**Electric chain hoist, 1 t: product brief**

**Who needs it**
- Small workshops, stores and garages that lift machines and goods up to a tonne and have only single-phase mains.
- One person on the floor works it. Today they pull a hand chain.

**What it is**
- An electric chain hoist that hangs from a beam by its own hook.

**Lifting**
- Rated load 1,000 kg, hook travel at least 5.5 m, at least 4 m/min at full load.
- No more than 550 mm between the bearing points of the two hooks when fully raised, because roofs are low.
- Light duty: 25% running time, 300 hours at full load over its life.

**Safety**
- Releasing the control, or losing power, stops and holds the load, up to 125% of the rating.
- It gives way before lifting 160% of the rating. Nothing in the load path yields below that.
- It stops itself at both ends of travel and can still be driven back.
- One control on the handset cuts all power to the motor. No more than 50 V in the operator's hand.
- Slack chain is kept off the floor and away from the load.

**Fits with**
- Both hooks take rings and shackles of up to 20 mm bar, which must not slip out.
- Supply: 240 V, 50 Hz, 16 A socket with earth.
- Replacement chain must be a trade size to EN 818-7.
- With the hoist at full lift height, the handset hangs 1 to 1.5 m above the lowest hook position.

**Size and surroundings**
- Body and chain store within 450 mm across and 620 mm long.
- No more than 75 kg with chain.
- Dusty rooms with splashing water: IP54.

**Volume**
- 3,000 a year.

---

## What a tonne on one hook means

The rated load pulls with 9.81 kN. The worst case is just under the 160% limit: 15.7 kN on the chain, and 16.3 kN on the top hook with about 60 kg of hoist. The load fall must hang straight under the top hook, or the hoist tips as soon as it lifts.

## Layout: hanging straight, staying short

| Choice | Taken | Alternative | Why it loses |
|---|---|---|---|
| Falls | one, 7.1 x 21 chain | two of 5 mm chain | a sheave makes the hook block taller, where roofs are low; twice the length of chain to stow |
| Motor | opposite the gears | beyond the gears, same side | 14 kg about 230 mm from the chain tips the hoist with 32 N m |
| Frame | two steel plates, thin covers | cast-iron housing, 6 mm walls | the covers' 0.56 m² would weigh 24 kg against 7 kg in 1.5 mm steel; the hoist passes 75 kg |
| Brake | on the motor shaft | on the second shaft, behind the clutch | 11 times the torque: about 5.9 kN of spring force on the same linings |

The plates are 8 mm S355, 48 mm apart, with a cast chain guide clamped between them. The chain carries 9,810 / (2 x 39.6) = 124 MPa at rated load.

## Getting the motor past the chain

The motor shaft runs through the hollow sprocket to gears on the far side. This settles the sprocket. Four pockets would put the groove for the upright links at about 14 mm radius, 2 mm outside the 24 mm bore. Five pockets put it at 20.5 mm, and move 5 x 2 x 21 = 210 mm of chain a turn.

Two spur stages, 13:143 at module 1 and 12:66 at module 2, give 60.5. Both have 78 mm centres, so the drive returns to the sprocket's own axis. At 1,400 rpm the hook rises 1,400 / 60.5 x 0.21 = 4.9 m/min. Before friction, the load needs at most 9,810 x 0.0342 / 60.5 = 5.5 N m at the motor, which gives 10.2 N m at 1.5 kW.

The first pinion lies between a needle bearing inside the sprocket and a ball bearing in the gear case.

## Refusing an overload, holding a load

The large first-stage gear is itself the slipping part of the clutch, gripped between two linings by a disc spring. At a friction of 0.12, 8.6 kN x 2 x 0.12 x 45.7 mm = 94 N m. The rated load puts 9,810 x 0.0334 / 5.5 = 59.6 N m on this shaft on average, so the clutch slips at 158% of the rating. The spring works where its force is nearly level, so an estimated 130% remains after 1 mm of wear. The nut sets each hoist below 160%.

The brake disc is clamped by three springs totalling 540 N and released by a magnet across a 0.4 mm gap. At a friction of 0.35 it holds 12.7 N m, over twice the load's torque.

The price of this order is that the brake holds the load through the clutch. The clutch's slip load must be checked every year. Under a hanging load that is not enough: before release the clutch must move between the motor and the first pinion, which may make the hoist longer, by 620 - 553 = 67 mm at most, and must not tip it. Still to be worked out is how a clutch that slips at 94 / 11 = 8.5 N m fits there, on a shaft that runs through the sprocket.

## Hooks that keep their ring

Both hooks are forged 42CrMo4 with a T section, its thick side toward the throat, where the tension is highest. A sprung latch opens 26 mm inward and shuts against the tip.

The top hook hangs on a 16 mm axle. At 16.3 kN, 8,150 N x 19.5 mm / 391 mm³ = 407 MPa; hardened and tempered 42CrMo4 yields above 700. The axle presses on each plate with 8,150 / (15.85 x 8) = 64 MPa. The bottom hook turns on a 51104 thrust bearing inside a two-part holder.

## Stopping at both ends

One fork has an eye round each fall. Near the top, a spring on the hook holder lifts one eye; near the bottom, a spring on the chain's end stop lifts the other. The fork's shaft then opens one of two switches. Only that direction is cut.

The holder's spring is 132 mm long, the end stop's 77 mm. With 77 mm on the holder too, the bucket would reach 54 mm below the raised hook's bearing point, and a wide load hung without a sling could strike it. The extra 55 mm stops the hook with the bucket 1 mm above that point.

## Control from the floor

The handset works at 24 V, with ON, OFF, UP and DOWN. OFF drops the main contactor. A single-phase motor that is still turning would keep its old direction, so a relay waits 0.5 s before reversing. The handset hangs on a 4.75 m wire rope, which keeps its weight off the 5.3 m cable. Some 0.45 m of the cable lies inside hoist and handset, so a 5 m cable would leave the handset's foot about 1.6 m above the lowest hook position, 0.1 m too high.

## Making 3,000 a year

| Pieces | Material | Process | What it asks |
|---|---|---|---|
| Side plates | S355 | laser cut, bored, tapped, painted | bearing seats cut small, then bored |
| Hooks; holder halves | 42CrMo4; C45 | drop forged, machined | flat parting, draft |
| Sprocket, pinion shafts, gears | 16MnCr5 | turned or forged, hobbed, case hardened, ground | room for the hob to run out |
| Chain guide | ductile iron | sand cast, milled | draft, 2.5 mm stock on machined faces |
| Gear case | A380 | die cast, bored | both bearing seats in one set-up |
| Covers | DC01, 1.5 mm | deep drawn in stages, pierced | one thickness, 18 mm corners |
| Clutch base, pressure plate, brake hub | C45 | forged, cut or turned; splined | splines open at both ends |
| Armature, flange, magnet body | S235 | laser cut and ground; turned | flat faces |
| Brake disc | 6061-T6 | laser cut, broached | through spline |
| Linings | phenolic | hot pressed | plain rings |
| Stays | C45 | cold headed, threads rolled | no undercuts |
| Brackets, fork, stripper | S355 | laser cut, bent where needed | bend radius of one thickness |
| Bucket | HDPE | blow moulded | round corners |
| Handset shells, buttons | ABS | injection moulded | even walls, draft |
| Seam gaskets | foam | die cut | flat outlines |

Bought: motor, chain, bearings, disc spring, brake coil, contactors, transformer, rectifier, relay, capacitors, switches, glands and fasteners.

## Putting it together

1. Gear plate, stays, conduits, guide and sprocket; close with the motor plate.
2. Second shaft, output gear, first shaft and clutch. Set the nut, then slide the gear case over both bearings.
3. Motor, brake, limiter, electrical board and capacitors.
4. Top hook, chain with its springs and end stop, bucket, bottom hook.
5. Handset, tests, covers.

## Check against the brief

The model doesn't have the one change due before release yet: it still has the clutch in the large first-stage gear.

| Target | Verdict |
|---|---|
| Travel 5.5 m | met: 6,039 mm |
| 4 m/min | met: 4.9 |
| 550 mm between raised hooks | met: 548 by calculation; to be measured |
| 450 x 620 mm | met: 399 x 553, bucket at rest |
| 75 kg | about 60 kg by calculation; to be weighed |
| Stops on release or power loss | to be tested with 125% once the clutch is moved, as the brake also stops the load only through it: either one cuts the magnet's supply and the springs close the brake, but the stopping distance isn't known yet |
| Holds 125% | missed until the clutch is moved, then to be tested: the brake holds only through the clutch, 158% new, estimated 130% when worn |
| Gives way before 160% | to be tested on every hoist: 158% |
| No yield | axle met by calculation; whole load path to be proof tested |
| Stops at both ends | one switch for each; overrun to be tested |
| All power off; 50 V | met: OFF button, 24 V |
| Slack chain kept clear | to be tested: the bucket ends 55 - 54 = 1 mm above the raised hook's bearing point, and the hook itself reaches 27 mm below it; the overrun must stay within those 27 mm, which last 0.33 s at 4.9 m/min |
| 20 mm bar | met: 26 mm opening |
| 240 V, 16 A | inlet and fuse match; starting current to be tested |
| EN 818-7 chain | met: 7.1 x 21 |
| Handset height | met: below the motor's axis, the lowest hook position is at 6,378 mm and the handset's foot at 5,034, so it hangs 6,378 - 5,034 = 1,344 mm up |
| IP54 | to be tested |
| 25% running, 300 h | motor and coil rated for 25%; life to be tested |

Weak spots, the first two still open:
- The second gear stage's flanks carry an estimated 1,790 MPa at rated load. Case-hardened steel bears about 1,500 indefinitely, so the 300 h, or 300 x 60 x 1,400 / 11 = 2.3 million turns of the pinion, aren't shown: the pitting life must be worked out and tested before release. Production lifting is ruled out.
- The first shaft's 11.4 mm necks need a fatigue test.
- At a 1 mm brake gap the warm magnet has little force to spare over the springs, so the gap must be reset by then.
- The electrical board covers the brake, so the gap is set from the side with a spanner.

design.py (build123d, millimetres) builds the pieces and their assembly, and ends with product, the parts list, where each made piece names the folder of its shop programs. Its other words: bodies: what moves as one, the first standing still; joins: how the copies of a body hold; joints: a tree, each at 0 in the pose drawn; stops: copies that meet at the end of a range; couples: gears, screws, belts and cables; followers: pushed along until they touch; springs: their two ends; cables: drawn only; order: each copy with the way it comes from, and how far; show: about six seconds of the product at work; stands: false if it is held, hung or bolted down; mounted: what a wall, door or bench holds; in_place: wound, tied or threaded where it sits; carries: the load of its use; yearly: how many are made in a year; spec: the ratings, loads, sizes and flows of such a product. Part 1 of 3:

FILE: design.py
"""Electric chain hoist: 1 t, 6 m of lift on a single fall, 240 V."""

from functools import cache
from math import acos, atan2, cos, degrees, dist, pi, radians, sin, tan

from build123d import *


# Places: x across from the load line, y along the shafts from the chain's plane, z up from the motor's axis.
AXIS_Z = 515

# Load chain, EN 818-7
WIRE, PITCH, LINK_W, WELD = 7.1, 21, 23.6, (7.6, 6)
LINKS, STRAIGHT_LINKS, FIRST_LINK_Z, LIFT = 35, 13, -365, [-149, 5890]
BIGHT_TOP, BIGHT_END = -120, (104, -218)
HEAP_AT, HEAP_STEP, ROW_LINKS = (90, -317), 19, 8
HEAP_LAYERS = [(1, 6), (0, 7), (0, 7), (0, 7), (0, 7), (6, 7)]  # first and last row of each layer
TAIL_AT, TAIL_LINKS, TAIL_SAG, END_STOP, END_SLOT, END_PIN = (166, 60, -207), 5, 2.9, (40, 18), (27, 9), (8, 40)

# Frame. An octagon is half its width and height, half its top and side, and its corner radius.
BODY_X, RIM = -9, (169, 100, 95, 79, 16)
TAB_FOOT, TAB_HEAD, TAB_TOP, TAB_R = 93, 87, 127.5, 8
INNER, PLATE_T = 24, 8
OUTER = INNER + PLATE_T
STAYS = [(x, z) for x in (-120, 108) for z in (-51, 51)]
STAY = [(10, 14.5), (11.95, 6.2), (16, 2 * INNER - 0.4), (11.95, 6.2), (10, 14.5)]  # diameters and lengths; the nuts clamp the guide
STAY_HOLE, STAY_PASS = 12, 16.5
CONDUITS, CONDUIT_BORE, CONDUIT_HOLE, CONDUIT_PASS, CONDUIT_SEAL = [(-140, 20), (-140, -20)], 18, 22, 28, (22, 2)
SEAL_GAP = 0.8 * CONDUIT_SEAL[1]
CONDUIT = [(21.6, PLATE_T + SEAL_GAP), (26, 2 * (INNER - SEAL_GAP)), (21.6, PLATE_T + SEAL_GAP)]
AXLE_Z, AXLE_HOLE, AXLE_AF, AXLE_CORNERS, AXLE_HEAD = 111, 16, 19, 21, 7.5  # the head clears the cover however it stands
AXLE, AXLE_WASHER = [(15.85, 2 * OUTER + 0.5), (10, 13.5)], (20, 10.5, 2)  # the nut locks the washer on the shoulder
CASTLE, SPLIT_PIN, SPLIT_PIN_Y = (9, 5, 2.8), (2.5, 20), 41.5  # DIN 979 M10: height, floor and width of the slots; ISO 1234
HOOK_SPACER = (20, 16.2, 6.5)  # a ring is its outside, bore and length
STOP_PIN_AT, STOP_PIN_HOLE, STOP_FACE, HOOK_SWING = (-25, 118.5), 8, -16, [-1.4, 34.8]
STOP_PIN = [(7.7, PLATE_T), (10, 11.8), (17.6, 24), (10, 11.8), (7.7, PLATE_T)]  # its collar checks the tilt from a full bucket

# Covers
COVER_WALL, COVER_END_R = (159, 91.5, 96, 73, 18.5), 18  # one radius for corners and end
COVER_T, COVER_L, FLANGE_R = 1.5, 240, 3  # thickness
FLUTES, FLUTE_R = [(154, 45), (86, 69)], 4.5  # floor and half width, at the sides and at top and bottom
COVER_SCREWS, COVER_HOLE = [(162, 0), (62, 94), (-62, 94), (-162, 0), (-62, -94), (62, -94)], 6.6
GASKET_T, COVER_SLEEVE = 3, (8.5, 6.3, 2)  # the sleeves stop the squeeze at a third
COVER_Y = OUTER + COVER_SLEEVE[2]
ENTRY_X, GLAND_Y, INLET_Y, GLAND_HOLE, INLET_HOLE = -65, -142, -200, 16.5, 20.5  # cable gland and mains inlet
LABEL, LABEL_FIELD, LABEL_T, LABEL_RISE = (115, 55, 68, 41.5, 12), (104, 45, 67, 34.5, 6), 0.8, 1.2
LABEL_RIVETS, LABEL_HOLE = [(x, z) for x in (-60, 60) for z in (-50, 50)], 3.2

# Hooks, about the middle of the throat. A row of the bead is its inner point, outer point and thickness.
TOP_HOOK_Z, BOTTOM_HOOK_Z = 187.5, -467
BEAD = [((-12.5, 64), (12.5, 64), 25), ((-12.5, 57), (12.5, 57), 25), ((-12.5, 49), (12.5, 50), 25), ((-8.5, 38), (12.5, 42), 26),
        ((1, 26), (14, 35), 26.5), ((12, 18.5), (21.5, 29), 26.5), ((22, 11), (34, 19), 27), ((25.5, 0), (41, 0), 27),
        ((21, -12), (34, -20), 24), ((11, -19), (17, -29.5), 21.5), ((0, -21), (0, -31.5), 19.5), ((-11, -19), (-17, -27.5), 18.5),
        ((-20.5, -13), (-29, -18), 17), ((-26, -3), (-36.5, -6.5), 16), ((-30.5, 6), (-43, 0), 15), ((-36.5, 13.5), (-51, 4.5), 14),
        ((-42, 20), (-54, 11), 13), ((-48, 23.5), (-57.5, 16), 11.5), ((-53.5, 23.5), (-57, 20.5), 5)]
RIB = [(5, 55), (13, 48), (22, 44), (35, 39.5), (49, 29), (59, 14), (62, 0), (57, -21), (44, -36), (24, -46), (4, -48),
       (-21, -43), (-41, -28), (-50, -11), (-51.5, 0), (-49, 11)]
RIB_T = 11
PIVOT, PIVOT_HOLE, LUG_R, LUG_T, LUG_SLOT, LUG_FLOOR = (-16, 49), 4.2, 5.5, 15.5, (11, 10), -11.5
BLOCK, BLOCK_AT, FORGE_DRAFT = (34, 36.5, 34), 78, 5
SHANK_TOP, SWIVEL, SWIVEL_PITCH = 55, [(20, 8.5), (16, 17.5)], 1.5  # neck and M16 x 1.5
SHANK_END = SHANK_TOP + SWIVEL[0][1] + SWIVEL[1][1]
SWIVEL_NUT, NUT_SLOT, SWIVEL_PIN, PIN_DEPTH = [(19.95, 8), (33, 7)], (3.2, 5), (3, 30), 3  # a pin in the nut's slot locks it
THRUST_LOWER, THRUST_UPPER = (35, 21, 3), (34.8, 20, 7)  # 51104: housing washer; balls and shaft washer
LATCH_T, LATCH_W, LATCH_L, LATCH_EAR, LATCH_TIP, LATCH_ANGLE, LATCH_OPEN = 1.2, 19, 41, 6, 3, -108.4, 47
# A torsion spring is its wire, coil, whole turns, and each leg's length and direction. The latch starts to open at 3.4 N
LATCH_SPRING, TURN_GAP = (1.2, 7.4, 6, [(24, -112.5), (6, -88)]), 0.05

# Hook holder, about its bolts: height, half width and half depth of its sections
HOLDER_Z, HOLDER = -373, [(-38, 29, 27.5), (0, 38.5, 27.5), (22.5, 27.6, 27.5)]
HOLDER_FACES, HOLDER_R, HOLDER_PANEL = (-36, 19.5), 3, (25, 15, 25)
BOLT_X, BOLT_HOLE, BOLT_SEAT, BOLT_RECESS = 28, 9, 10, 22
NECK_BORE, SWIVEL_ROOM, LINK_GROOVE, LINK_SLOT = 20.5, (35.2, 18), 8, (36, 9, 13)
THRUST_SEAT = BOTTOM_HOOK_Z + SHANK_END - SWIVEL_NUT[1][1] - THRUST_UPPER[2] - THRUST_LOWER[2] - HOLDER_Z
LINK_SEAT = FIRST_LINK_Z - (LINK_GROOVE - WIRE) / 2 - HOLDER_Z
LIMIT_SPRING = (38, 4, 77)  # a spring is its outside, wire and fitted length
HOLDER_SPRING = (38, 4, 132)  # stops the raised hook's bearing point 1 mm below the bucket

# Sprocket and chain guide
MAIN_X, POCKETS, POCKET, POCKET_FLOOR = 34.2, 5, (29.3, 16.3), 27.3
POCKET_CUP, POCKET_FLANK, FLANK_LEAN = 4, 12, (30, 75)  # radii; the link bears where the flank leans under 36 degrees, so its pull seats it
SPROCKET = [(45.01, 16), (52, 2.6), (74, 12.5), (41, 9), (74, 12.5), (52, 2.6), (45.01, 16), (37.4, 13), (42, 17), (39.5, 1.85), (42, 3.15)]
SPROCKET_Y, SPROCKET_BORE = -35.6, 24
NEEDLE_BEARING, NEEDLE_SEAT = (26, 20.03, 16), (25.98, 23)  # HK 2016 in an N6 seat carries the input shaft beside its pinion
GUIDE_X, GUIDE_H, GUIDE_WALL, GUIDE_R, GUIDE_RING = (-161, 122), 65, 6, 14, 54
GUIDE_LIP, RING_ROOM = (78, 5), (88, 2.1)  # the lips shut in the bearings' stop rings, with 0.4 of float
BALLAST_X = -75  # beyond it the guide is solid, to balance motor and bucket
GUIDE_BORE, CHANNEL, GUIDE_WINDOW, CAST_DRAFT, CAST_STOCK = 84, (27, 10), (97, 78, 17), 1.5, 2.5
CHORD_RISE, MOUTH = 3, (3, 6)  # each fall moves in by the rise as the pockets pass; flare and depth of the mouths
FALL_X = MAIN_X - CHORD_RISE / 2
PINION_RELIEF = (51, 5.5)  # clears the 6204
STRIPPER, STRIPPER_T, STRIPPER_R, STRIPPER_FOOT = (34, -14, -62), 5, 21.5, 25.5  # width, top and bottom
STRIPPER_SCREWS, STRIPPER_SEAT, BEND_RELIEF = [(-8, 15), (8, 15)], STRIPPER[2] + STRIPPER_T, (12, 6)
ANCHOR_X, ANCHOR_TAP, ANCHOR_PILOT, EYE_BOLT, EYE_RING = -90, (6, 15), (5, 18), [(6, 12), (13, 5)], (10, 2.5, 15)  # holds the pendant's wire

# Gears: module, teeth and shift. 143/13 x 66/12 = 60.5, so 1400 rpm lift 4.9 m/min.
# When the clutch slips, the roots of the shifted, case-hardened pinions carry 270 and 410 MPa
PINION_1, WHEEL_1, PINION_2, WHEEL_2 = (1, 13, 0.5), (1, 143, -0.5), (2, 12, 0.5), (2, 66, -0.5)
SPROCKET_SPLINE, BRAKE_SPLINE, BACKLASH = (1, 40, 0), (1.5, 30, 0), 0.08
SECOND_X = MAIN_X - (PINION_1[1] + WHEEL_1[1]) * PINION_1[0] / 2
INPUT_Y, INPUT_FLOAT, NECK_FILLET = -62, 1, 2  # the shaft floats between the rotor and its seat in the case
# Both pinions' tips are shortened to a land of 0.45 x module.
INPUT_SHAFT = [(15.7, 22), (11.4, 15), (19.5, 70.5), (19.99, 20), (11.4, 15), (15.7, 14), (11.4, 15.5), (30, 2), (25.01, 12),
               (24.97, 26), (23.9, 1.3), (24.97, 3.7)]
KEY, KEY_Y, KEY_DEPTH, KEYWAY_TOP = (20, 8, 7), 138, 4, 15.8  # DIN 6885
SECOND_Y = 21.6
CLUTCH_SHAFT = [(20.01, 14), (26, 4.4), (29.4, 29), (26, 31), (19.99, 24), (20, 16)]
OUTPUT_Y, OUTPUT_GEAR, OUTPUT_WEB = -SPROCKET_Y, [(53, 6), (134, 24)], (31, 55, 5)
BEARINGS = {"6009": (45, 54, 75, 16), "6204": (20, 28.6, 47, 14), "6005": (25, 32, 47, 12), "6004": (20, 27, 42, 12)}
SEAT_PLAY, CENTRE_HOLE = 0.015, 3.5  # seats H7, journals k5 (g6 under the clutch nut)
STOP_RINGS = {"6009": (81.6, 1.7, 4.2), "6204": (52.7, 1.1, 3.6)}  # ISO 464: outside, thickness, reach from the face

# Overload clutch: 8.6 kN on two greased faces slip at 94 N m, 158% of the rating, and at 130% after 1 mm of wear
CLUTCH_Y, CLUTCH_BASE = 69, [(40, 4), (110, 6), (43.9, 13.5)]
CLUTCH_GEAR_W, CLUTCH_BORE, CLUTCH_LINING, PRESSURE_PLATE = 12, 44, (110, 70, 2), (110, 5.5)
DISC_SPRING = (100, 51, 2.7, 3.6)  # DIN 2093 C 100 at three quarters of its travel, where its force is nearly level
SPRING_SEAT, SEAT_BORE, NUT_WASHER = [(50.6, 2.1), (58, 4.9), (26.5, 3)], 20.2, (26.5, 20.2, 3)
CLUTCH_NUT, TAB_WASHER, LOCK_SLOT, LOCK_FLOOR = (35, 20, 8), (27, 20.5, 1), 5, 6  # GB 812 and GB 858
LINING_Y = CLUTCH_Y + CLUTCH_BASE[0][1] + CLUTCH_BASE[1][1]
CLUTCH_GEAR_Y = LINING_Y + CLUTCH_LINING[2]
PRESSURE_Y = CLUTCH_GEAR_Y + CLUTCH_GEAR_W + CLUTCH_LINING[2]

# Gear case
CASE_Y, CASE_END, CASE_BEARING_Y, CASE_GASKET_T = OUTER + 0.5, 127, 112, 0.6
CASE_R, CASE_WALL, CASE_DRAFT, CASE_LUG, CASE_BOSS = (79.5, 73.5), 4, 1.2, (14, 12.5), 12
CASE_SCREWS, DOWELS, DOWEL = [(-84, 76), (-84, -76), (80, 65.5), (80, -65.5)], [(-129, 0), (113, 0)], (6, 16)
DOWEL_DEPTH = 10
# The 6004 moves with the clutch nut, and its seat is deep enough for the whole range of settings
CASE_SEATS = [(MAIN_X, "6005", 40, 107, 17), (SECOND_X, "6004", 36, CASE_BEARING_Y, 13.5)]  # place, bearing, opening, mouth, depth
STANDOFFS, STANDOFF = [(82.5, 40.5), (82.5, -40.5), (-103, -22)], (10, 65, 10)

# Brake: 540 N on two faces hold 12.7 N m, over twice the rating; the magnet pulls 1500 N across the gap
BRAKE_D, BRAKE_CIRCLE, BRAKE_BORE, AIR_GAP = 112, 48, 52, 0.4
BRAKE_HUB, HUB_BORE, HUB_Y = [(31, 6), (48, 10), (36, 10)], 25, 124
BRAKE_FLANGE_T, BRAKE_DISC_T, ARMATURE_T, BRAKE_LINING = 4.5, 8, 7.5, (80, 54, 2)
MAGNET, COIL, COIL_ROOM = (BRAKE_D, 38, 30), (79.6, 56.4, 21), (80, 56, 22)
BRAKE_SPRING, BRAKE_POCKET, ARMATURE_NOTCH = (11, 2, 20), 11.5, 10.5
DISC_Y = CASE_END + BRAKE_FLANGE_T + BRAKE_LINING[2]
ARMATURE_Y = DISC_Y + BRAKE_DISC_T + BRAKE_LINING[2]
MAGNET_Y = ARMATURE_Y + ARMATURE_T + AIR_GAP
GAP_SLEEVE, SLEEVE_AF, SLEEVE_BORE, SLEEVE_THREAD = [(13, 6), (10, 24)], 11, 6.4, 13  # M10 x 1 in the magnet, sets the air gap
SLEEVE_TAP, SLEEVE_PILOT = (10, 15), (9, 18)
BRAKE_SCREWS = [(BRAKE_CIRCLE * cos(radians(a)), BRAKE_CIRCLE * sin(radians(a))) for a in (0, 120, 240)]
BRAKE_SPRINGS = [(-x, z) for x, z in BRAKE_SCREWS]
LEAD_AT, LEAD_HOLE, LEAD_POLES = (0, -34), 10, (5, 0, 2, 1)

# Travel limiter
LIMIT_Z, LIMIT_Y, LIMIT_HOLE, LIMIT_FLAT, LIMIT_SWING = -79, -33, 8.1, 3, 6.9
LIMIT_SHAFT, SHAFT_SEAL = [(8, 4), (5.7, 2), (8, 54), (5.7, 2), (8, 182)], (5.5, 1.5)
SEAL_LEAD_IN = (9.2, 20, 2)  # mouth, angle and blend by which the shaft's O-rings enter each plate from the gear side, ISO 3601-2
FORK, FORK_T, FORK_EYE, FORK_SCREWS, KEY_HOLE = (116, 47), 4, 33, (-10, 10), 7  # the eyes clear a chain that pulls 10 degrees aside
LIMIT_TAB, TAB_L, TAB_Y, TAB_SCREWS, TAB_GAP = (16, 27, 1.5), 14, 204, (-3.2, 3.2), 0.5  # a U: width, height and thickness
SHAFT_FLATS = [(-90, 0, FORK[1] + 0.4), (-90, TAB_Y, TAB_L), (90, 0, 30)]  # turn, middle and length
# The legs of the centring spring rest on two pins with 0.5 N m, and the tab lifts one off: 15 N at an eye starts the fork.
CENTRING_SPRING, CENTRING_Z, POST_SLEEVE = (1.8, 11.2, 2, [(40, 90), (40, 90)]), -17, (8.5, 6.3, 7)
CENTRING_PIN, CENTRING_PIN_Z = (4, 16), -43
CENTRING_PINS = [(MAIN_X + side * (sum(CENTRING_SPRING[:2]) + CENTRING_PIN[0]) / 2, CENTRING_PIN_Z) for side in (-1, 1)]
SWITCH, SWITCH_HOLES, SWITCH_Z = (16, 28, 10), [(-5.15, 11.1), (5.15, -11.1)], -47
SWITCH_END, SWITCH_POLES = Location((0, -SWITCH[1] / 2, 0), (90, 0, 0)), (9, 0, 2, 1)
PLUNGER, PLUNGER_AT, PLUNGER_OUT, PLUNGER_TRAVEL = (3, 8), (8, 6, 0), 5, 4

# Bucket
BUCKET_SIDE = [(32, -116), (79, -338), (221, -338), (221, -150), (104, -116)]
BUCKET_END = [(0, -120), (102, -151), (102, -338), (-102, -338), (-102, -151)]
BUCKET_R, BUCKET_HEEL, BUCKET_SWING, BUCKET_T = 28, 60, [0, 1.4], 3  # wall
NECK_SIDE = [(36.5, -102.5), (36.5, -134), (48, -186), (155.5, -186), (155.5, -87), (88, -102.5)]
NECK_W, NECK_R = 74, 6
ROD_AT, ROD_HOLE, ROD = (136.5, -120), 8.5, [(8, 2), (6, 0.8), (8, NECK_W + 1.2), (6, 0.8), (8, 2)]
HANGER_T, HANGER_W, HANGER_FORK, HANGER_EAR, HANGER_TOP = 4, 40, 58, 9, -2  # the fork enters a neck whose wall is blown up to 7.5 thick
HANGER_SCREWS = (-12, -30)

# Motor and controls
MOTOR, MOTOR_FLANGE, MOTOR_SHAFT, ROTOR_Y = (140, 200), 12, 26, -38
TERMINAL, MOTOR_BOX, MOTOR_POLES, CAPACITOR_POLES = (2.5, 1.5), Location((-85, 0, 170), (0, -90, 90)), (9.5, 14, 5, 2), (14, 0, 2, 1)
INLET, INLET_POLES, LOOM_Y = [(26, 8), (20, 14)], (5, 3), 262
EARTH_SCREWS, EARTH_TAG, EARTH_STUD, STUD_AT = [(-100, 68), (128, 25)], (12, 5.3, 1), (5, 10), Location((FLUTES[0][0], 0, 40), (0, -90, 0))
MOTOR_SCREWS = [(x, z) for x in (-48, 48) for z in (-66, 66)]
BRACKET_AT, BRACKET, BRACKET_SCREWS = (-78, -45), (56, 130, 36, 3), [(-16, 24), (16, 24)]
RUN_CAPACITOR, START_CAPACITOR = (40, 92, 45), (50, 100, 98)  # diameter, height, place on the bracket
BOARD_X, BOARD_Z, BOARD_T, BOARD_CORNER = (-132, 122), (-82, 74), 4, 20
BOARD_Y = CASE_END + STANDOFF[1] + BOARD_T
UNIT_FOOT = (12, 4, 3)  # width, reach beyond the screw, thickness
UNITS = {  # width, height, depth; terminals: spacing and number across and up; one of the two fixing holes; places and turns
    "Contactor": ((45, 58, 57), (8.5, 30, 5, 2), (17.5, 25), [(-45, 25, 0), (3, 25, 0), (51, 25, 0)]),
    "Transformer": ((52, 62, 48), (24, 30, 2, 2), (0, 36.5), [(-98, 26, 0)]),
    "Rectifier": ((30, 24, 22), (16, 14, 2, 2), (0, 17), [(100, 0, 0)]),
    "Reversing relay": ((24, 30, 40), (14, 9, 2, 3), (0, 20), [(103, -48, 0)]),
    "Fuse holder": ((12, 30, 22), (0, 22, 1, 2), (0, 20), [(-60, -68, 90)]),
    "Terminal strip": ((22, 114, 17), (12, 9.5, 2, 12), (0, 62), [(-63, -42, 90)])}

# Pendant, about the top of its seam
PENDANT_AT, PENDANT_W, PENDANT_L, PENDANT_WALL, MOULD_DRAFT = (-124.5, -173, -319), 73, 185, 2.5, 1
FRONT_H, BACK_H, PENDANT_R, PENDANT_HEEL, BACK_SLOPE = 34, 24, 6, 10, (25, 20)
PENDANT_LUGS, PENDANT_LUG, SEAM_RIB = [(x, z) for x in (-40.5, 40.5) for z in (-34, -104.5, -175)], (12, 14), (2, 6.5)
SEAM_GASKET_T, SEAM_GAP, SEAM_SPIGOT = 1.5, 1, (7, 1.5)  # spigots locate the shells and stop the squeeze at a third
BUTTONS, KEYS = [-61 - 31.3 * k for k in range(4)], ("on", "off", "up", "down")
TROUGH_W, TROUGH_FLOOR, TROUGH_SLOPE, PENDANT_PANEL = 29, 22, 2, (24, 12, -17)
GUARD_W, SHOULDER, SHOULDER_R = 36, (-34, -61), 15  # beside the buttons' guard the front falls to the level of the trough
BUTTON, BUTTON_FLANGE, BUTTON_HOLE, BUTTON_PAD, BUTTON_TRAVEL = (23.5, 13), (27, 2), 24, 10.5, 3
BUTTON_SEAL = (31, 23, 1)  # width, holes and thickness of a sponge strip that wipes the buttons and seats their flanges
BUTTON_Z = TROUGH_FLOOR - PENDANT_WALL - BUTTON_SEAL[2] - BUTTON_FLANGE[1]
BLOCK_Z = BUTTON_Z - BUTTON_TRAVEL
CONTACT_BLOCK, BLOCK_SCREWS, CONTACT_PIN = (30, 124, 20), [(x, z) for x in (-26.5, 26.5) for z in (-70, -146)], (5, 18, 8)
BUTTON_SPRING, CONTACT_TRAVEL, CONTACT_POLES, BLOCK_EARS = (12, 0.9, 14), 3.5, (16, 0, 2, 1), 6
CABLE_Z, CABLE_D, CAP_SCREW_X, SCREW_PILOT, SCREW_PASS = 11, 9, 27.5, 2.9, 4.2
CLAMP, CLAMP_Y, CLAMP_SCREWS, CLAMP_GAP = (30, 11, 3), -28, (-9.5, 9.5), 7.5  # it squeezes the cable by a sixth

CAP_T, CAP_H, CAP_COLLAR, CAP_BOSS, CAP_EYE, CAP_WASHER = 4, 19, 45, 14, (-17.5, 10.5, 6), (12, 6.4, 1.6)
SLEEVE = [(37, 16), (23, 53), (20.5, 12.5), (19, 12.5), (17, 12.5), (15, 12.5)]
SLEEVE_ROOM = 14  # the cap squeezes the sleeve's foot by an eighth
STRAIN_WIRE, WIRE_LOOP, FERRULE = 2, (10, 22), (8, 6, 10)  # it takes the pendant's weight and the user's pull off the cable

# Standard fasteners: head or width across flats, and height
CAP_HEADS = {3: (5.5, 3), 4: (7, 4), 6: (10, 6), 8: (13, 8)}
PAN_HEADS = {3: (5.6, 2.4), 3.5: (6.6, 2.9), 4: (8, 3.1), 5: (9.5, 3.7), 6: (12, 4.6)}
HEX_HEADS = {6: (10, 4)}

NUTS = {4: (7, 3.2), 5: (8, 4.7), 6: (10, 5.2), 8: (13, 6.8), 10: (16, 8.4), 16: (20, 4), 20: (30, 10)}
CLEARANCE, WASHER_T, E_CLIP = {3: 3.4, 4: 4.5, 6: 6.6, 8: 9}, 0.5, (12, 6, 0.7, 5.3)
ON_FLOOR = (Align.CENTER, Align.CENTER, Align.MIN)
UNDER = (Align.CENTER, Align.CENTER, Align.MAX)


def length(steps):
    return sum(l for _, l in steps)


def turned(steps, bore=0, edge=0.5):
    """Steps of (diameter, length) up from z = 0, chamfered at both ends."""
    outline = [(d / 2, length(steps[:k + end])) for k, (d, _) in enumerate(steps) for end in (0, 1)]
    with BuildPart() as part:
        with BuildSketch(Plane.XZ) as section:
            Polygon((bore / 2, 0), *outline, (bore / 2, length(steps)), align=None)
            if edge:
                chamfer([section.vertices().sort_by_distance(p)[0] for p in (outline[0], outline[-1])], edge)
        revolve(axis=Axis.Z)
    return part.part


def ring(outside, bore, height):
    return turned([(outside, height)], bore, 0)


def holes(places, diameter):
    with Locations(*places):
        Hole(diameter / 2)


def cored(diameter, depth, mode=Mode.SUBTRACT):
    Cone(diameter / 2, diameter / 2 - depth * tan(radians(0.6)), depth, align=ON_FLOOR, mode=mode)


def top_edges(part, end=-1):
    return part.edges().group_by(Axis.Z)[end]


def octagon(w, h, top, side, radius, inset=0):
    half = [(top, -h), (w, -side), (w, side), (top, h)]
    with BuildSketch() as outline:
        Polygon(*half, *[(-x, -y) for x, y in half], align=None)
        fillet(outline.vertices(), radius)
        if inset:
            offset(amount=-inset)
    return outline.sketch


def teeth(module, count, shift, backlash=BACKLASH, clear=0, tip=None):
    """Involute teeth of 20 degrees, the first on +x. clear widens them to the splined bore that fits them."""
    pitch, pressure = module * count / 2, radians(20)
    base, root = pitch * cos(pressure), pitch + module * (shift - 1.25 + 4 * clear)
    top = (tip / 2 if tip else pitch + module * (shift + 1)) + clear
    half = (pi / 2 + 2 * shift * tan(pressure) - backlash / module) / count + tan(pressure) - pressure

    def point(r, side, tooth=0):
        roll = acos(min(base / r, 1))
        angle = 2 * pi * tooth / count + side * (half - tan(roll) + roll)
        return r * cos(angle), r * sin(angle)

    with BuildLine() as tooth:
        for side in (-1, 1):
            ThreePointArc(*[point(r, side) for r in (root, (root + top) / 2, top)])
        ThreePointArc(*[point(top, side) for side in (-1, 0, 1)])
        Line(point(root, 1), point(root, -1, 1))
    return Face(Wire([edge.rotate(Axis.Z, 360 * k / count) for k in range(count) for edge in tooth.edges()]))


def splined_bore(gear, tip=None):
    return teeth(*gear, backlash=-0.04 * gear[0], clear=0.1, tip=tip)


# ---- Frame and covers

def side_plate():
    w, h, top, side, radius = RIM
    mouth, angle, blend = SEAL_LEAD_IN
    half = [(top, -h), (w, -side), (w, side), (TAB_FOOT, h + 0.6), (TAB_HEAD, TAB_TOP)]
    with BuildPart() as plate:
        with BuildSketch(Pos(BODY_X, 0)) as outline:
            Polygon(*half, *[(-x, z) for x, z in reversed(half)], align=None)
            fillet(outline.vertices().filter_by_position(Axis.Y, h, TAB_TOP), TAB_R)
            fillet(outline.vertices().filter_by_position(Axis.Y, -h, side), radius)
        extrude(amount=PLATE_T)
        holes([(MAIN_X, 0)], BEARINGS["6009"][2] + SEAT_PLAY)
        holes([(0, AXLE_Z)], AXLE_HOLE)
        holes([STOP_PIN_AT], STOP_PIN_HOLE)
        with Locations(Location((MAIN_X, LIMIT_Z), (180, 0, 0))):
            CounterSinkHole(LIMIT_HOLE / 2, mouth / 2, counter_sink_angle=2 * angle)
        fillet(plate.edges(Select.LAST).filter_by(GeomType.CIRCLE).sort_by(Axis.Z)[1], blend)
        holes(STAYS, STAY_HOLE)
        holes(CONDUITS, CONDUIT_HOLE)
        holes([(BODY_X + x, z) for x, z in COVER_SCREWS], 6)
        holes(EARTH_SCREWS, 5)
    return plate.part


def make_motor_plate():
    with BuildPart() as plate:
        add(side_plate())
        holes([(MAIN_X + x, z) for x, z in MOTOR_SCREWS], 8)
        holes([(BRACKET_AT[0] + x, BRACKET_AT[1] + z) for x, z in BRACKET_SCREWS], 6)
    return plate.part


def make_gear_plate():
    with BuildPart() as plate:
        add(side_plate())
        holes([(SECOND_X, 0)], BEARINGS["6204"][2] + SEAT_PLAY)
        holes(CASE_SCREWS, 6)
        holes(DOWELS, DOWEL[0])
    return plate.part


def make_stay():
    return turned(STAY, edge=1)


def make_conduit():
    return turned(CONDUIT, CONDUIT_BORE)


@cache
def cover_form(inset):
    """All that lies behind the cover's outside (inset 0) or its inside (inset COVER_T)."""
    with BuildPart() as form:
        extrude(octagon(*COVER_WALL, inset), COVER_L - inset)
        fillet(top_edges(form), COVER_END_R - inset)
        with BuildSketch() as flutes:
            for turn, (floor, half) in zip((0, 90), FLUTES):
                x, y = floor - inset, half + inset * tan(radians(22.5))
                with PolarLocations(0, 2, turn):
                    Polygon((x, y), (x, -y), (x + 15, -y - 15), (x + 15, y + 15), align=None)
            fillet(flutes.vertices(), FLUTE_R + inset)
        extrude(amount=COVER_L, mode=Mode.SUBTRACT)
        fillet(form.edges(Select.NEW).filter_by_position(Axis.Z, 1, COVER_L), FLUTE_R - inset)
        with Locations((0, 0, COVER_T - inset)):
            Box(2 * RIM[0] + 60, 2 * RIM[1] + 60, 20, align=UNDER)
        flange = form.faces().filter_by(Plane.XY).sort_by(Axis.Z)[1]
        fillet(flange.inner_wires()[0].edges(), FLANGE_R + inset)
    return form.part


@cache
def make_gear_cover():
    with BuildPart() as cover:
        extrude(octagon(*RIM), COVER_L + 1)
        add(cover_form(0), mode=Mode.INTERSECT)
        add(cover_form(COVER_T), mode=Mode.SUBTRACT)
        holes(COVER_SCREWS, COVER_HOLE)
        holes(LABEL_RIVETS, LABEL_HOLE)
        with Locations(STUD_AT):
            Hole(EARTH_STUD[0] / 2, 2 * COVER_T)
    return cover.part


def cable_entries():
    return [((ENTRY_X - BODY_X, -FLUTES[1][0], -y - COVER_Y), d) for y, d in ((GLAND_Y, GLAND_HOLE), (INLET_Y, INLET_HOLE))]


def make_motor_cover():
    with BuildPart() as cover:
        add(make_gear_cover())
        for place, d in cable_entries():
            with Locations(place):
                Cylinder(d / 2, 4 * COVER_T, rotation=(90, 0, 0), mode=Mode.SUBTRACT)
    return cover.part


def make_cover_gasket():
    with BuildPart() as gasket:
        extrude(octagon(*RIM), GASKET_T)
        with Locations((0, 0, -COVER_L / 2)):
            add(cover_form(0), mode=Mode.SUBTRACT)
        holes(COVER_SCREWS, COVER_SLEEVE[0])
    return gasket.part


def label_form(level):
    """All that lies behind the nameplate's face at that level."""
    with BuildPart() as form:
        with Locations((0, 0, level)):
            Box(2 * LABEL[0] + 40, 2 * LABEL[1] + 40, 20, align=UNDER)
        with BuildSketch(Plane.XY.offset(level)):
            add(octagon(*LABEL_FIELD, (LABEL_T - level) * tan(radians(20))))
        extrude(amount=LABEL_RISE, taper=50)
    return form.part


def make_nameplate():
    with BuildPart() as plate:
        extrude(octagon(*LABEL), 2 * (LABEL_T + LABEL_RISE))
        add(label_form(LABEL_T), mode=Mode.INTERSECT)
        add(label_form(0), mode=Mode.SUBTRACT)
        holes(LABEL_RIVETS, LABEL_HOLE)
    return plate.part


# ---- Hooks

@cache
def hook_body():
    """The forged T section: a bead round the throat, a rib behind it, and the latch's lug."""
    middles = [(Vector(inner) + Vector(outer)) / 2 for inner, outer, _ in BEAD]
    with BuildPart() as hook:
        with BuildSketch():
            with BuildLine():
                Spline(*RIB)
                Polyline(RIB[0], *middles[3:-3], RIB[-1])
            make_face()
        extrude(amount=RIB_T / 2, both=True)
        fillet(hook.edges().sort_by(SortBy.LENGTH)[-2:], RIB_T / 2 - 0.2)
        for middle, (inner, outer, thick) in zip(middles, BEAD):
            across = Vector(outer) - middle
            with BuildSketch(Plane(middle, x_dir=(0, 0, 1), z_dir=(-across.Y, across.X, 0))):
                with BuildLine():
                    Spline(*[(thick / 2 * cos(k * pi / 4), across.length * sin(k * pi / 4)) for k in range(8)], periodic=True)
                make_face()
        loft()
        with BuildSketch(Pos(PIVOT)):
            SlotCenterPoint((8, -2), (0, 0), 2 * LUG_R)
        extrude(amount=LUG_T / 2, both=True, taper=FORGE_DRAFT)
    return hook.part


def latch_seat():
    with BuildSketch(Plane.YZ.offset(LUG_FLOOR)) as slot, Locations((PIVOT[1], 0)):
        SlotCenterToCenter(*LUG_SLOT)
    extrude(slot.sketch, 2 * LUG_R, dir=(-1, 0, 0), mode=Mode.SUBTRACT)
    holes([PIVOT], PIVOT_HOLE)


def top_hook_forging():
    with BuildPart() as hook:
        with BuildSketch(Pos(0, BLOCK_AT)):
            RectangleRounded(*BLOCK[:2], 4.5)
        extrude(amount=BLOCK[2] / 2, both=True, taper=FORGE_DRAFT)
        fillet(top_edges(hook) + top_edges(hook, 0), 2)
        add(hook_body())
    return hook.part


def make_top_hook():
    with BuildPart() as hook:
        add(top_hook_forging())
        holes([(0, TOP_HOOK_Z - AXLE_Z)], AXLE_HOLE)
        with Locations((STOP_FACE, BLOCK_AT)):
            Box(*BLOCK, align=(Align.MAX, Align.CENTER, Align.CENTER), mode=Mode.SUBTRACT)
        latch_seat()
    return hook.part


def make_bottom_hook():
    with BuildPart() as hook:
        add(hook_body())
        split(bisect_by=Plane.XZ.offset(-SHANK_TOP))
        with Locations(Location((0, SHANK_TOP, 0), (-90, 0, 0))):
            add(turned(SWIVEL, edge=0))
        chamfer(hook.edges().sort_by(Axis.Y)[-1], 1)
        holes([(0, SHANK_END - PIN_DEPTH)], SWIVEL_PIN[0])
        latch_seat()
    return hook.part


def make_swivel_nut():
    with BuildPart() as nut:
        add(turned(SWIVEL_NUT, SWIVEL[1][0]))
        with Locations((0, 0, length(SWIVEL_NUT))):
            Box(NUT_SLOT[0], 2 * SWIVEL_NUT[1][0], NUT_SLOT[1], align=UNDER, mode=Mode.SUBTRACT)
    return nut.part


def make_hook_axle():
    with BuildPart() as axle:
        with Locations((0, 0, -AXLE_HEAD)):
            add(turned([(AXLE_CORNERS, AXLE_HEAD), *AXLE], edge=1.5))
        with BuildSketch():
            RegularPolygon(AXLE_AF / 2, 6, major_radius=False)
        extrude(amount=length(AXLE), both=True, mode=Mode.INTERSECT)
        holes([Location((0, 0, OUTER + SPLIT_PIN_Y), (0, 90, 0))], SPLIT_PIN[0])
    return axle.part


def make_hook_spacer():
    return turned([HOOK_SPACER[::2]], HOOK_SPACER[1], 0)


def make_stop_pin():
    return turned(STOP_PIN)


def latch_cheek():
    """One side of the latch, from the end of its bend."""
    root = LATCH_T - LATCH_EAR
    heel, chin = (-(LATCH_EAR ** 2 - root ** 2) ** 0.5, root), (0, LATCH_EAR)
    with BuildSketch() as cheek:
        with BuildLine():
            ThreePointArc(heel, (-LATCH_EAR, 0), chin)
            ThreePointArc(chin, (LATCH_L / 2, LATCH_TIP), (LATCH_L, LATCH_TIP))
            Polyline((LATCH_L, LATCH_TIP), (LATCH_L, root), heel)
        make_face()
        fillet(cheek.vertices().sort_by_distance((LATCH_L, LATCH_TIP))[0], 2)
        Circle(PIVOT_HOLE / 2, mode=Mode.SUBTRACT)
    return cheek.sketch, heel[0]


def channel(width, height, t):
    """The section of a strip bent to a U with an inside radius of t, its back on y = 0."""
    with BuildSketch() as section:
        with Locations((0, height)):
            RectangleRounded(width, 2 * height, 2 * t)
            RectangleRounded(width - 2 * t, 2 * (height - t), t, mode=Mode.SUBTRACT)
        Rectangle(width, 2 * height, mode=Mode.INTERSECT)
    return section.sketch


def make_latch():
    cheek, heel = latch_cheek()
    with BuildPart() as latch:
        with BuildSketch(Plane((-LATCH_EAR, -LATCH_EAR - LATCH_T, 0), x_dir=(0, 0, -1), z_dir=(1, 0, 0))):
            add(channel(LATCH_W, 3 * LATCH_EAR, LATCH_T))
        extrude(amount=LATCH_L + LATCH_EAR)
        with BuildSketch():
            add(cheek)
            with Locations((heel, LATCH_T - LATCH_EAR)):
                Rectangle(LATCH_L - heel, 3 * LATCH_T, align=(Align.MIN, Align.MAX))
        extrude(amount=LATCH_W, both=True, mode=Mode.INTERSECT)
    return latch.part


def spring_wrap(turns, legs):
    return 360 * turns + 180 + legs[0][1] - legs[1][1]


def spring_legs(wire, coil, turns, legs):
    """Where each leg of a torsion spring leaves the coil, its direction and its length."""
    rise = (wire + TURN_GAP) * spring_wrap(turns, legs) / 360
    return [(Vector(0, side * coil / 2, -side * rise / 2).rotate(Axis.Z, angle), Vector(1, 0).rotate(Axis.Z, angle), leg)
            for side, (leg, angle) in zip((-1, 1), legs)]


def torsion_spring(size):
    (wire, coil, *_), legs = size, spring_legs(*size)
    with BuildPart() as spring:
        with BuildSketch(Plane.XZ), Locations((coil / 2, 0)):
            RectangleRounded(wire + 0.1, 2 * legs[0][0].Z + wire + 0.1, wire / 2)
        revolve(axis=Axis.Z)
        for start, way, leg in legs:
            with Locations(Plane(start, z_dir=way)):
                Cylinder(wire / 2, leg, align=ON_FLOOR)
    return spring.part


def make_latch_spring():
    return torsion_spring(LATCH_SPRING)


def holder_forging():
    (low, _, depth), (_, wide, _), (high, _, _) = HOLDER
    lean = (depth + 1) * tan(radians(FORGE_DRAFT))
    with BuildPart() as half:
        for z, w, d in HOLDER:
            with BuildSketch(Plane.XZ.offset(-1.02 * z)):
                Ellipse(w, d)
        loft(ruled=True)
        with BuildSketch(Plane.YZ):
            Polygon((low, 0), (high, 0), (high - lean, depth + 1), (low + lean, depth + 1), align=None)
        extrude(amount=wide + 1, both=True, mode=Mode.INTERSECT)
        ends = half.faces().filter_by(GeomType.PLANE).sort_by(Axis.Z)[-2:]
        fillet([face.edges().sort_by(SortBy.LENGTH)[-1] for face in ends], HOLDER_R)
        with BuildSketch(Plane.XY.offset(depth + 0.5)):
            RectangleRounded(HOLDER_PANEL[0] + 1, HOLDER_PANEL[1] + 1, 2)
        extrude(amount=HOLDER_PANEL[2] - depth - 0.5, taper=15, mode=Mode.SUBTRACT)
    return half.part


def make_holder_half():
    with BuildPart() as half:
        add(holder_forging())
        split(bisect_by=Plane.XZ.offset(-HOLDER_FACES[1]))
        with Locations((-BOLT_X, 0, BOLT_SEAT), (BOLT_X, 0, BOLT_SEAT)):
            Cylinder(BOLT_RECESS / 2, 30, align=ON_FLOOR, mode=Mode.SUBTRACT)
            Hole(BOLT_HOLE / 2)
        with Locations(Location((0, THRUST_SEAT, 0), (-90, 0, 0))):
            Cylinder(SWIVEL_ROOM[0] / 2, SWIVEL_ROOM[1], align=ON_FLOOR, mode=Mode.SUBTRACT)
            Cylinder(NECK_BORE / 2, 20, align=UNDER, mode=Mode.SUBTRACT)
        with Locations(Location((0, LINK_SEAT, 0), (90, 0, 0))):
            add(link_loop(LINK_GROOVE), mode=Mode.SUBTRACT)
        with BuildSketch(Pos(0, LINK_SEAT + PITCH)):
            SlotOverall(*LINK_SLOT[:2], rotation=90)
        extrude(amount=LINK_SLOT[2], mode=Mode.SUBTRACT)
    return half.part


def coil_spring(outside, wire, fitted):
    return ring(outside, outside - 2 * wire, fitted)


def make_limit_spring():
    return coil_spring(*LIMIT_SPRING)


def make_holder_spring():
    return coil_spring(*HOLDER_SPRING)


# ---- Chain, sprocket and guide

def link_loop(wire):
    with BuildSketch(Plane.XZ) as middle:
        SlotOverall(PITCH + WIRE, LINK_W - WIRE, rotation=90)
    path = middle.sketch.wire()
    with BuildPart() as loop:
        with BuildSketch(Plane(path @ 0, z_dir=path % 0)):
            Circle(wire / 2)
        sweep(path=path)
    return loop.part


def make_chain_link():
    with BuildPart() as link:
        add(link_loop(WIRE))
        with Locations(((WIRE - LINK_W) / 2, 0)):
            Cylinder(WELD[0] / 2, WELD[1])
    return link.part


def make_stowed_chain():
    """The other 278 links of the chain, which lie in the bucket in rows"""
    with BuildPart() as link:
        with BuildSketch(Plane.XZ) as outline:
            Rectangle(LINK_W, PITCH + 2 * WIRE - 0.2)
            chamfer(outline.vertices(), WIRE)
            Rectangle(LINK_W - 2 * WIRE, PITCH, mode=Mode.SUBTRACT)
        extrude(amount=3, both=True)
    rows = [Pos(HEAP_STEP * row, PITCH * (k - (ROW_LINKS - 1) / 2), HEAP_STEP * layer) * Rot(90, 0, 30 + 90 * k)
            for layer, span in enumerate(HEAP_LAYERS) for row in range(*span) for k in range(ROW_LINKS)]
    home = Pos(-HEAP_AT[0], 0, -HEAP_AT[1])
    tail = [home * Pos(TAIL_AT) * Pos((END_PIN[0] - PITCH) / 2 - PITCH * k, 0) * Rot(0, 90, 90 * k) for k in range(TAIL_LINKS)]
    first = home * Pos(BIGHT_END[0] - 1.5 * PITCH + WIRE / 2, 0, BIGHT_END[1]) * Rot(0, 90, 90)
    return Compound([first * make_chain_link()] + [place * link.part for place in rows + tail])


def make_end_stop():
    with BuildPart() as stop:
        add(turned([END_STOP]))
        with BuildSketch():
            SlotOverall(*END_SLOT)
        extrude(amount=END_STOP[1], mode=Mode.SUBTRACT)
        holes([Location((0, 0, END_STOP[1] / 2), (90, 0, 0))], END_PIN[0])
    return stop.part


def toothed(gear, start, width):
    """Cuts teeth in the turned blank from start over width."""
    with BuildSketch(Plane.XY.offset(start)) as gaps:
        Circle(gear[0] * (gear[1] / 2 + 3))
        add(teeth(*gear, tip=gear[0] * (gear[1] + 2 * gear[2] + 2.1)), mode=Mode.SUBTRACT)
    extrude(gaps.sketch, width, dir=(0, 0, 1), mode=Mode.SUBTRACT)


def pocket_wall():
    """From the floor's edge: a cup for the link's wire, and a flank that curves away as the link swings out."""
    with BuildLine(mode=Mode.PRIVATE):
        cup = JernArc((POCKET[1] / 2, 0), (1, 0), POCKET_CUP, 90 - FLANK_LEAN[0])
        flank = JernArc(cup @ 1, cup % 1, POCKET_FLANK, FLANK_LEAN[0] - FLANK_LEAN[1])
    return cup, flank

def make_sprocket():
    (cup, flank), straight = pocket_wall(), (POCKET[0] - POCKET[1]) / 2
    end = Plane((POCKET_FLOOR, straight, 0), x_dir=(0, 0, 1), z_dir=(0, 1, 0))
    with BuildPart() as pocket:
        with BuildSketch(end) as section:
            with BuildLine():
                add([cup, flank])
                Polyline(flank @ 1, ((flank @ 1).X, 2 * WIRE), (0, 2 * WIRE), (0, 0), cup @ 0)
            make_face()
        revolve(axis=Axis(end.origin, -end.y_dir), revolution_arc=180)
        extrude(section.sketch, 2 * straight, dir=-end.z_dir)
        add(pocket.part, rotation=(180, 0, 0))
    with BuildPart() as sprocket:
        add(turned(SPROCKET, SPROCKET_BORE))
        with Locations((0, 0, -SPROCKET_Y)), PolarLocations(0, POCKETS):
            add(pocket.part, mode=Mode.SUBTRACT)
        with Locations((0, 0, length(SPROCKET))):
            Hole(NEEDLE_SEAT[0] / 2, NEEDLE_SEAT[1])
        toothed(SPROCKET_SPLINE, length(SPROCKET[:-3]), length(SPROCKET[-3:]))
    return sprocket.part

def chain_way(reach):
    """The room for sprocket, chain and stripper in the guide; reach carries it on outside."""
    with BuildPart() as way:
        with BuildSketch(Plane.XZ), Locations((MAIN_X, 0)):
            RectangleRounded(*CHANNEL, 4)
            RectangleRounded(*CHANNEL, 4, rotation=90)
        revolve(axis=Axis.Z, revolution_arc=180)
        for wide, deep in (CHANNEL, CHANNEL[::-1]):
            for down, flare in ((0, 0), (GUIDE_H - MOUTH[1], 0), (GUIDE_H, MOUTH[0]), (GUIDE_H + reach, MOUTH[0])):
                with BuildSketch(Plane.XZ.offset(down)), Locations((FALL_X, 0)):
                    RectangleRounded(wide + CHORD_RISE + 2 * flare, deep + 2 * flare, 4 + flare)
            loft(ruled=True)
        mirror(about=Plane.YZ)
        lip = (GUIDE_LIP[0], GUIDE_LIP[1] + reach)
        with Locations((0, 0, -INNER - reach)):
            add(turned([lip, (GUIDE_BORE, 2 * (INNER - GUIDE_LIP[1])), lip], edge=0))
        Box(2 * MAIN_X, GUIDE_H + reach, STRIPPER_T + 2.5, align=(Align.CENTER, Align.MAX, Align.CENTER))
    return Pos(MAIN_X, 0) * way.part


def guide_block(stock=0):
    left, right = GUIDE_X
    with BuildSketch() as windows:
        with Locations((BALLAST_X, 0)):
            Rectangle(-BALLAST_X, 2 * (GUIDE_H - GUIDE_WALL), align=(Align.MIN, Align.CENTER))
        with Locations((MAIN_X, -GUIDE_H)):
            SlotCenterToCenter(2 * GUIDE_H, 2 * GUIDE_RING, rotation=90, mode=Mode.SUBTRACT)
        fillet(windows.vertices(), 5)
        with Locations((GUIDE_WINDOW[0], 0)):
            SlotOverall(*GUIDE_WINDOW[1:], rotation=90)
    with BuildPart() as block:
        with BuildSketch(Pos((left + right + CAST_STOCK) / 2, -CAST_STOCK / 2)):
            RectangleRounded(right + CAST_STOCK - left, 2 * GUIDE_H + CAST_STOCK, GUIDE_R)
        extrude(amount=INNER + stock, taper=1)
        for window in windows.faces():
            extrude(Pos(0, 0, INNER + 3) * window, INNER + 3, dir=(0, 0, -1), taper=CAST_DRAFT, mode=Mode.SUBTRACT)
        mirror(about=Plane.XY)
    return block.part


def stripper_room():
    """In the guide's underside: the recess for the stripper's foot, and the deeper one for its bend."""
    rooms = []
    for across in (2 * INNER, BEND_RELIEF[0]):
        with BuildSketch() as room, Locations((0, -STRIPPER_T / 2 - 1)):
            RectangleRounded(STRIPPER[0] + 4, across, 5, align=(Align.CENTER, Align.MIN))
        rooms.append(room.sketch)
    return rooms


def make_chain_guide():
    with BuildPart() as guide:
        add(guide_block())
        split(bisect_by=Plane.YZ.offset(GUIDE_X[1]), keep=Keep.BOTTOM)
        split(bisect_by=Plane.XZ.offset(GUIDE_H), keep=Keep.BOTTOM)
        add(chain_way(1), mode=Mode.SUBTRACT)
        with Locations((MAIN_X, 0, -INNER), (MAIN_X, 0, INNER)):
            Hole(RING_ROOM[0] / 2, RING_ROOM[1])
        with Locations((SECOND_X, 0, -INNER)):
            Hole(PINION_RELIEF[0] / 2, PINION_RELIEF[1])
        holes(STAYS, STAY_PASS)
        holes(CONDUITS, CONDUIT_PASS)
        with Locations(*[Location((GUIDE_X[1], z, 0), (0, 90, 0)) for z in HANGER_SCREWS]):
            Hole(3, GUIDE_X[1] - GUIDE_WINDOW[0])
        with Locations(Location((ANCHOR_X, -GUIDE_H, 0), (90, 0, 0))):
            for d, depth in (ANCHOR_PILOT, ANCHOR_TAP):
                Hole(d / 2, depth)
        seat = Location((MAIN_X, STRIPPER_SEAT, 0), (90, 0, 0))
        recess, relief = stripper_room()
        extrude(seat * recess, GUIDE_H, dir=(0, -1, 0), mode=Mode.SUBTRACT)
        extrude(seat * relief, BEND_RELIEF[1], dir=(0, 1, 0), mode=Mode.SUBTRACT)
        with Locations(seat), Locations(*STRIPPER_SCREWS):
            Hole(3, -STRIPPER_SEAT - GUIDE_LIP[0] / 2)
    return guide.part


def make_stripper():
    width, top, bottom = STRIPPER
    with BuildPart() as stripper:
        with BuildSketch(Plane.ZY):
            with Locations((STRIPPER_FOOT, bottom)):
                add(channel(2 * STRIPPER_FOOT, top - bottom, STRIPPER_T))
            Rectangle(2 * STRIPPER_FOOT, -2 * bottom, mode=Mode.INTERSECT)
        extrude(amount=width / 2, both=True)
        Hole(STRIPPER_R)
        holes([Location((x, bottom, z + STRIPPER_T / 2), (90, 0, 0)) for x, z in STRIPPER_SCREWS], CLEARANCE[6])
    return stripper.part


# ---- Gears and clutch

def centre_holes(steps):
    with Locations((0, 0, 0), Location((0, 0, length(steps)), (180, 0, 0))):
        Cone(CENTRE_HOLE * tan(radians(30)), 0, CENTRE_HOLE, align=ON_FLOOR, mode=Mode.SUBTRACT)


def input_teeth():
    """Start and width of the motor's spline and the pinion, which run on through the necks' fillets."""
    return [(length(INPUT_SHAFT[:step]) - NECK_FILLET, INPUT_SHAFT[step][1] + 2 * NECK_FILLET) for step in (0, 5)]


def make_input_shaft():
    with BuildPart() as shaft:
        add(turned(INPUT_SHAFT))
        fillet(shaft.edges().filter_by(GeomType.CIRCLE).group_by(SortBy.RADIUS)[0], NECK_FILLET)
        centre_holes(INPUT_SHAFT)
        for span in input_teeth():
            toothed(PINION_1, *span)
        with BuildSketch(Plane.YZ.offset(HUB_BORE / 2 - KEY_DEPTH)), Locations((0, KEY_Y - INPUT_Y)):
            SlotOverall(*KEY[:2], rotation=90)
        extrude(amount=KEY[2], mode=Mode.SUBTRACT)
    return shaft.part


def make_clutch_shaft():
    with BuildPart() as shaft:
        add(turned(CLUTCH_SHAFT, edge=1))
        centre_holes(CLUTCH_SHAFT)
        toothed(PINION_2, CLUTCH_SHAFT[0][1], length(CLUTCH_SHAFT[1:4]))
        with BuildSketch(Plane.YZ.offset(LOCK_FLOOR)), Locations((0, length(CLUTCH_SHAFT))):
            SlotOverall(2 * CLUTCH_SHAFT[-1][1] + 2, LOCK_SLOT, rotation=90)
        extrude(amount=LOCK_SLOT, mode=Mode.SUBTRACT)
    return shaft.part


def web_recesses():
    inner, outer, depth = OUTPUT_WEB
    with BuildPart() as recesses:
        with BuildSketch(Plane.XZ) as section:
            for z, turn in ((OUTPUT_GEAR[0][1], 0), (length(OUTPUT_GEAR), 180)):
                with Locations(((inner + outer) / 2, z)):
                    Trapezoid(outer - inner + 4, 2 * depth, 70, rotation=turn)
            fillet(section.vertices().sort_by(Axis.Y)[2:-2], 3)
        revolve(axis=Axis.Z)
    return recesses.part


def make_output_gear():
    with BuildPart() as gear:
        add(turned(OUTPUT_GEAR, edge=0))
        add(web_recesses(), mode=Mode.SUBTRACT)
        toothed(WHEEL_2, OUTPUT_GEAR[0][1], OUTPUT_GEAR[1][1])
        extrude(splined_bore(SPROCKET_SPLINE), length(OUTPUT_GEAR), dir=(0, 0, 1), mode=Mode.SUBTRACT)
    return gear.part


def make_clutch_gear():
    with BuildPart() as gear:
        extrude(teeth(*WHEEL_1), CLUTCH_GEAR_W, dir=(0, 0, 1))
        Hole(CLUTCH_BORE / 2)
    return gear.part


def clutch_spline():
    return splined_bore(PINION_2, CLUTCH_SHAFT[3][0] + 0.6)


def make_clutch_base():
    with BuildPart() as base:
        add(turned(CLUTCH_BASE))
        extrude(clutch_spline(), length(CLUTCH_BASE), dir=(0, 0, 1), mode=Mode.SUBTRACT)
    return base.part


def make_pressure_plate():
    with BuildPart() as plate:
        with BuildSketch():
            Circle(PRESSURE_PLATE[0] / 2)
            add(clutch_spline(), mode=Mode.SUBTRACT)
        extrude(amount=PRESSURE_PLATE[1])
    return plate.part


def make_clutch_lining():
    return ring(*CLUTCH_LINING)


def make_spring_seat():
    return turned(SPRING_SEAT, SEAT_BORE)


def make_nut_washer():
    return ring(*NUT_WASHER)


def case_outline(inset=0):
    big, small = (r - inset for r in CASE_R)
    lean = acos((big - small) / (MAIN_X - SECOND_X))
    left, right = ([(x + r * cos(lean), side * r * sin(lean)) for side in (-1, 1)] for x, r in ((SECOND_X, big), (MAIN_X, small)))
    with BuildSketch() as outline:
        with BuildLine():
            ThreePointArc(right[0], (MAIN_X + small, 0), right[1])
            Line(right[1], left[1])
            ThreePointArc(left[1], (SECOND_X - big, 0), left[0])
            Line(left[0], right[0])
        make_face()
    return outline.sketch


def case_lugs():
    with BuildSketch() as lugs:
        for x, z in CASE_SCREWS + DOWELS:
            inward = Vector((MAIN_X if x > 0 else SECOND_X) - x, -z).normalized()
            SlotCenterPoint(Vector(x, z) + inward * 5, (x, z), CASE_LUG[0])
    return lugs.sketch


def case_bosses():
    return [(x, -z) for x, z in STANDOFFS] + [(MAIN_X + x, z) for x, z in BRAKE_SCREWS]


def case_shell():
    depth = CASE_END - CASE_Y
    with BuildPart() as room:
        extrude(case_outline(CASE_WALL), depth - CASE_WALL, taper=CASE_DRAFT)
        fillet(top_edges(room), 1.5)
    with BuildPart() as case:
        extrude(case_outline(), depth, taper=CASE_DRAFT)
        fillet(top_edges(case), 3)
        extrude(case_lugs(), CASE_LUG[1], taper=2)
        add(room.part, mode=Mode.SUBTRACT)
        seats = [((x, 0), BEARINGS[name][2] + 2 * CASE_WALL, mouth) for x, name, _, mouth, _ in CASE_SEATS]
        for (x, z), d, mouth in seats + [(place, CASE_BOSS, CASE_BEARING_Y) for place in case_bosses()]:
            with Locations((x, z, mouth - CASE_Y)):
                Cone(d / 2, d / 2 + 0.7, CASE_END - mouth - 2, align=ON_FLOOR)
    return case.part


def make_gear_case():
    with BuildPart() as case:
        add(case_shell())
        for x, name, opening, mouth, deep in CASE_SEATS:
            with Locations((x, 0, mouth - CASE_Y)):
                Cylinder((BEARINGS[name][2] + SEAT_PLAY) / 2, deep, align=ON_FLOOR, mode=Mode.SUBTRACT)
                Hole(opening / 2)
        with Locations(*DOWELS):
            Hole(DOWEL[0] / 2, DOWEL_DEPTH)
        holes(CASE_SCREWS, CLEARANCE[6])
        holes(case_bosses(), 6)
    return case.part


def make_case_gasket():
    with BuildPart() as gasket:
        with BuildSketch():
            add([case_outline(), case_lugs()])
            add(case_outline(CASE_WALL), mode=Mode.SUBTRACT)
        extrude(amount=CASE_GASKET_T)
        holes(CASE_SCREWS + DOWELS, CLEARANCE[6])
    return gasket.part


# ---- Brake

def make_brake_hub():
    with BuildPart() as hub:
        add(turned(BRAKE_HUB, HUB_BORE))
        toothed(BRAKE_SPLINE, BRAKE_HUB[0][1], BRAKE_HUB[1][1])
        Box(KEYWAY_TOP, KEY[1], length(BRAKE_HUB), align=(Align.MIN, Align.CENTER, Align.MIN), mode=Mode.SUBTRACT)
    return hub.part
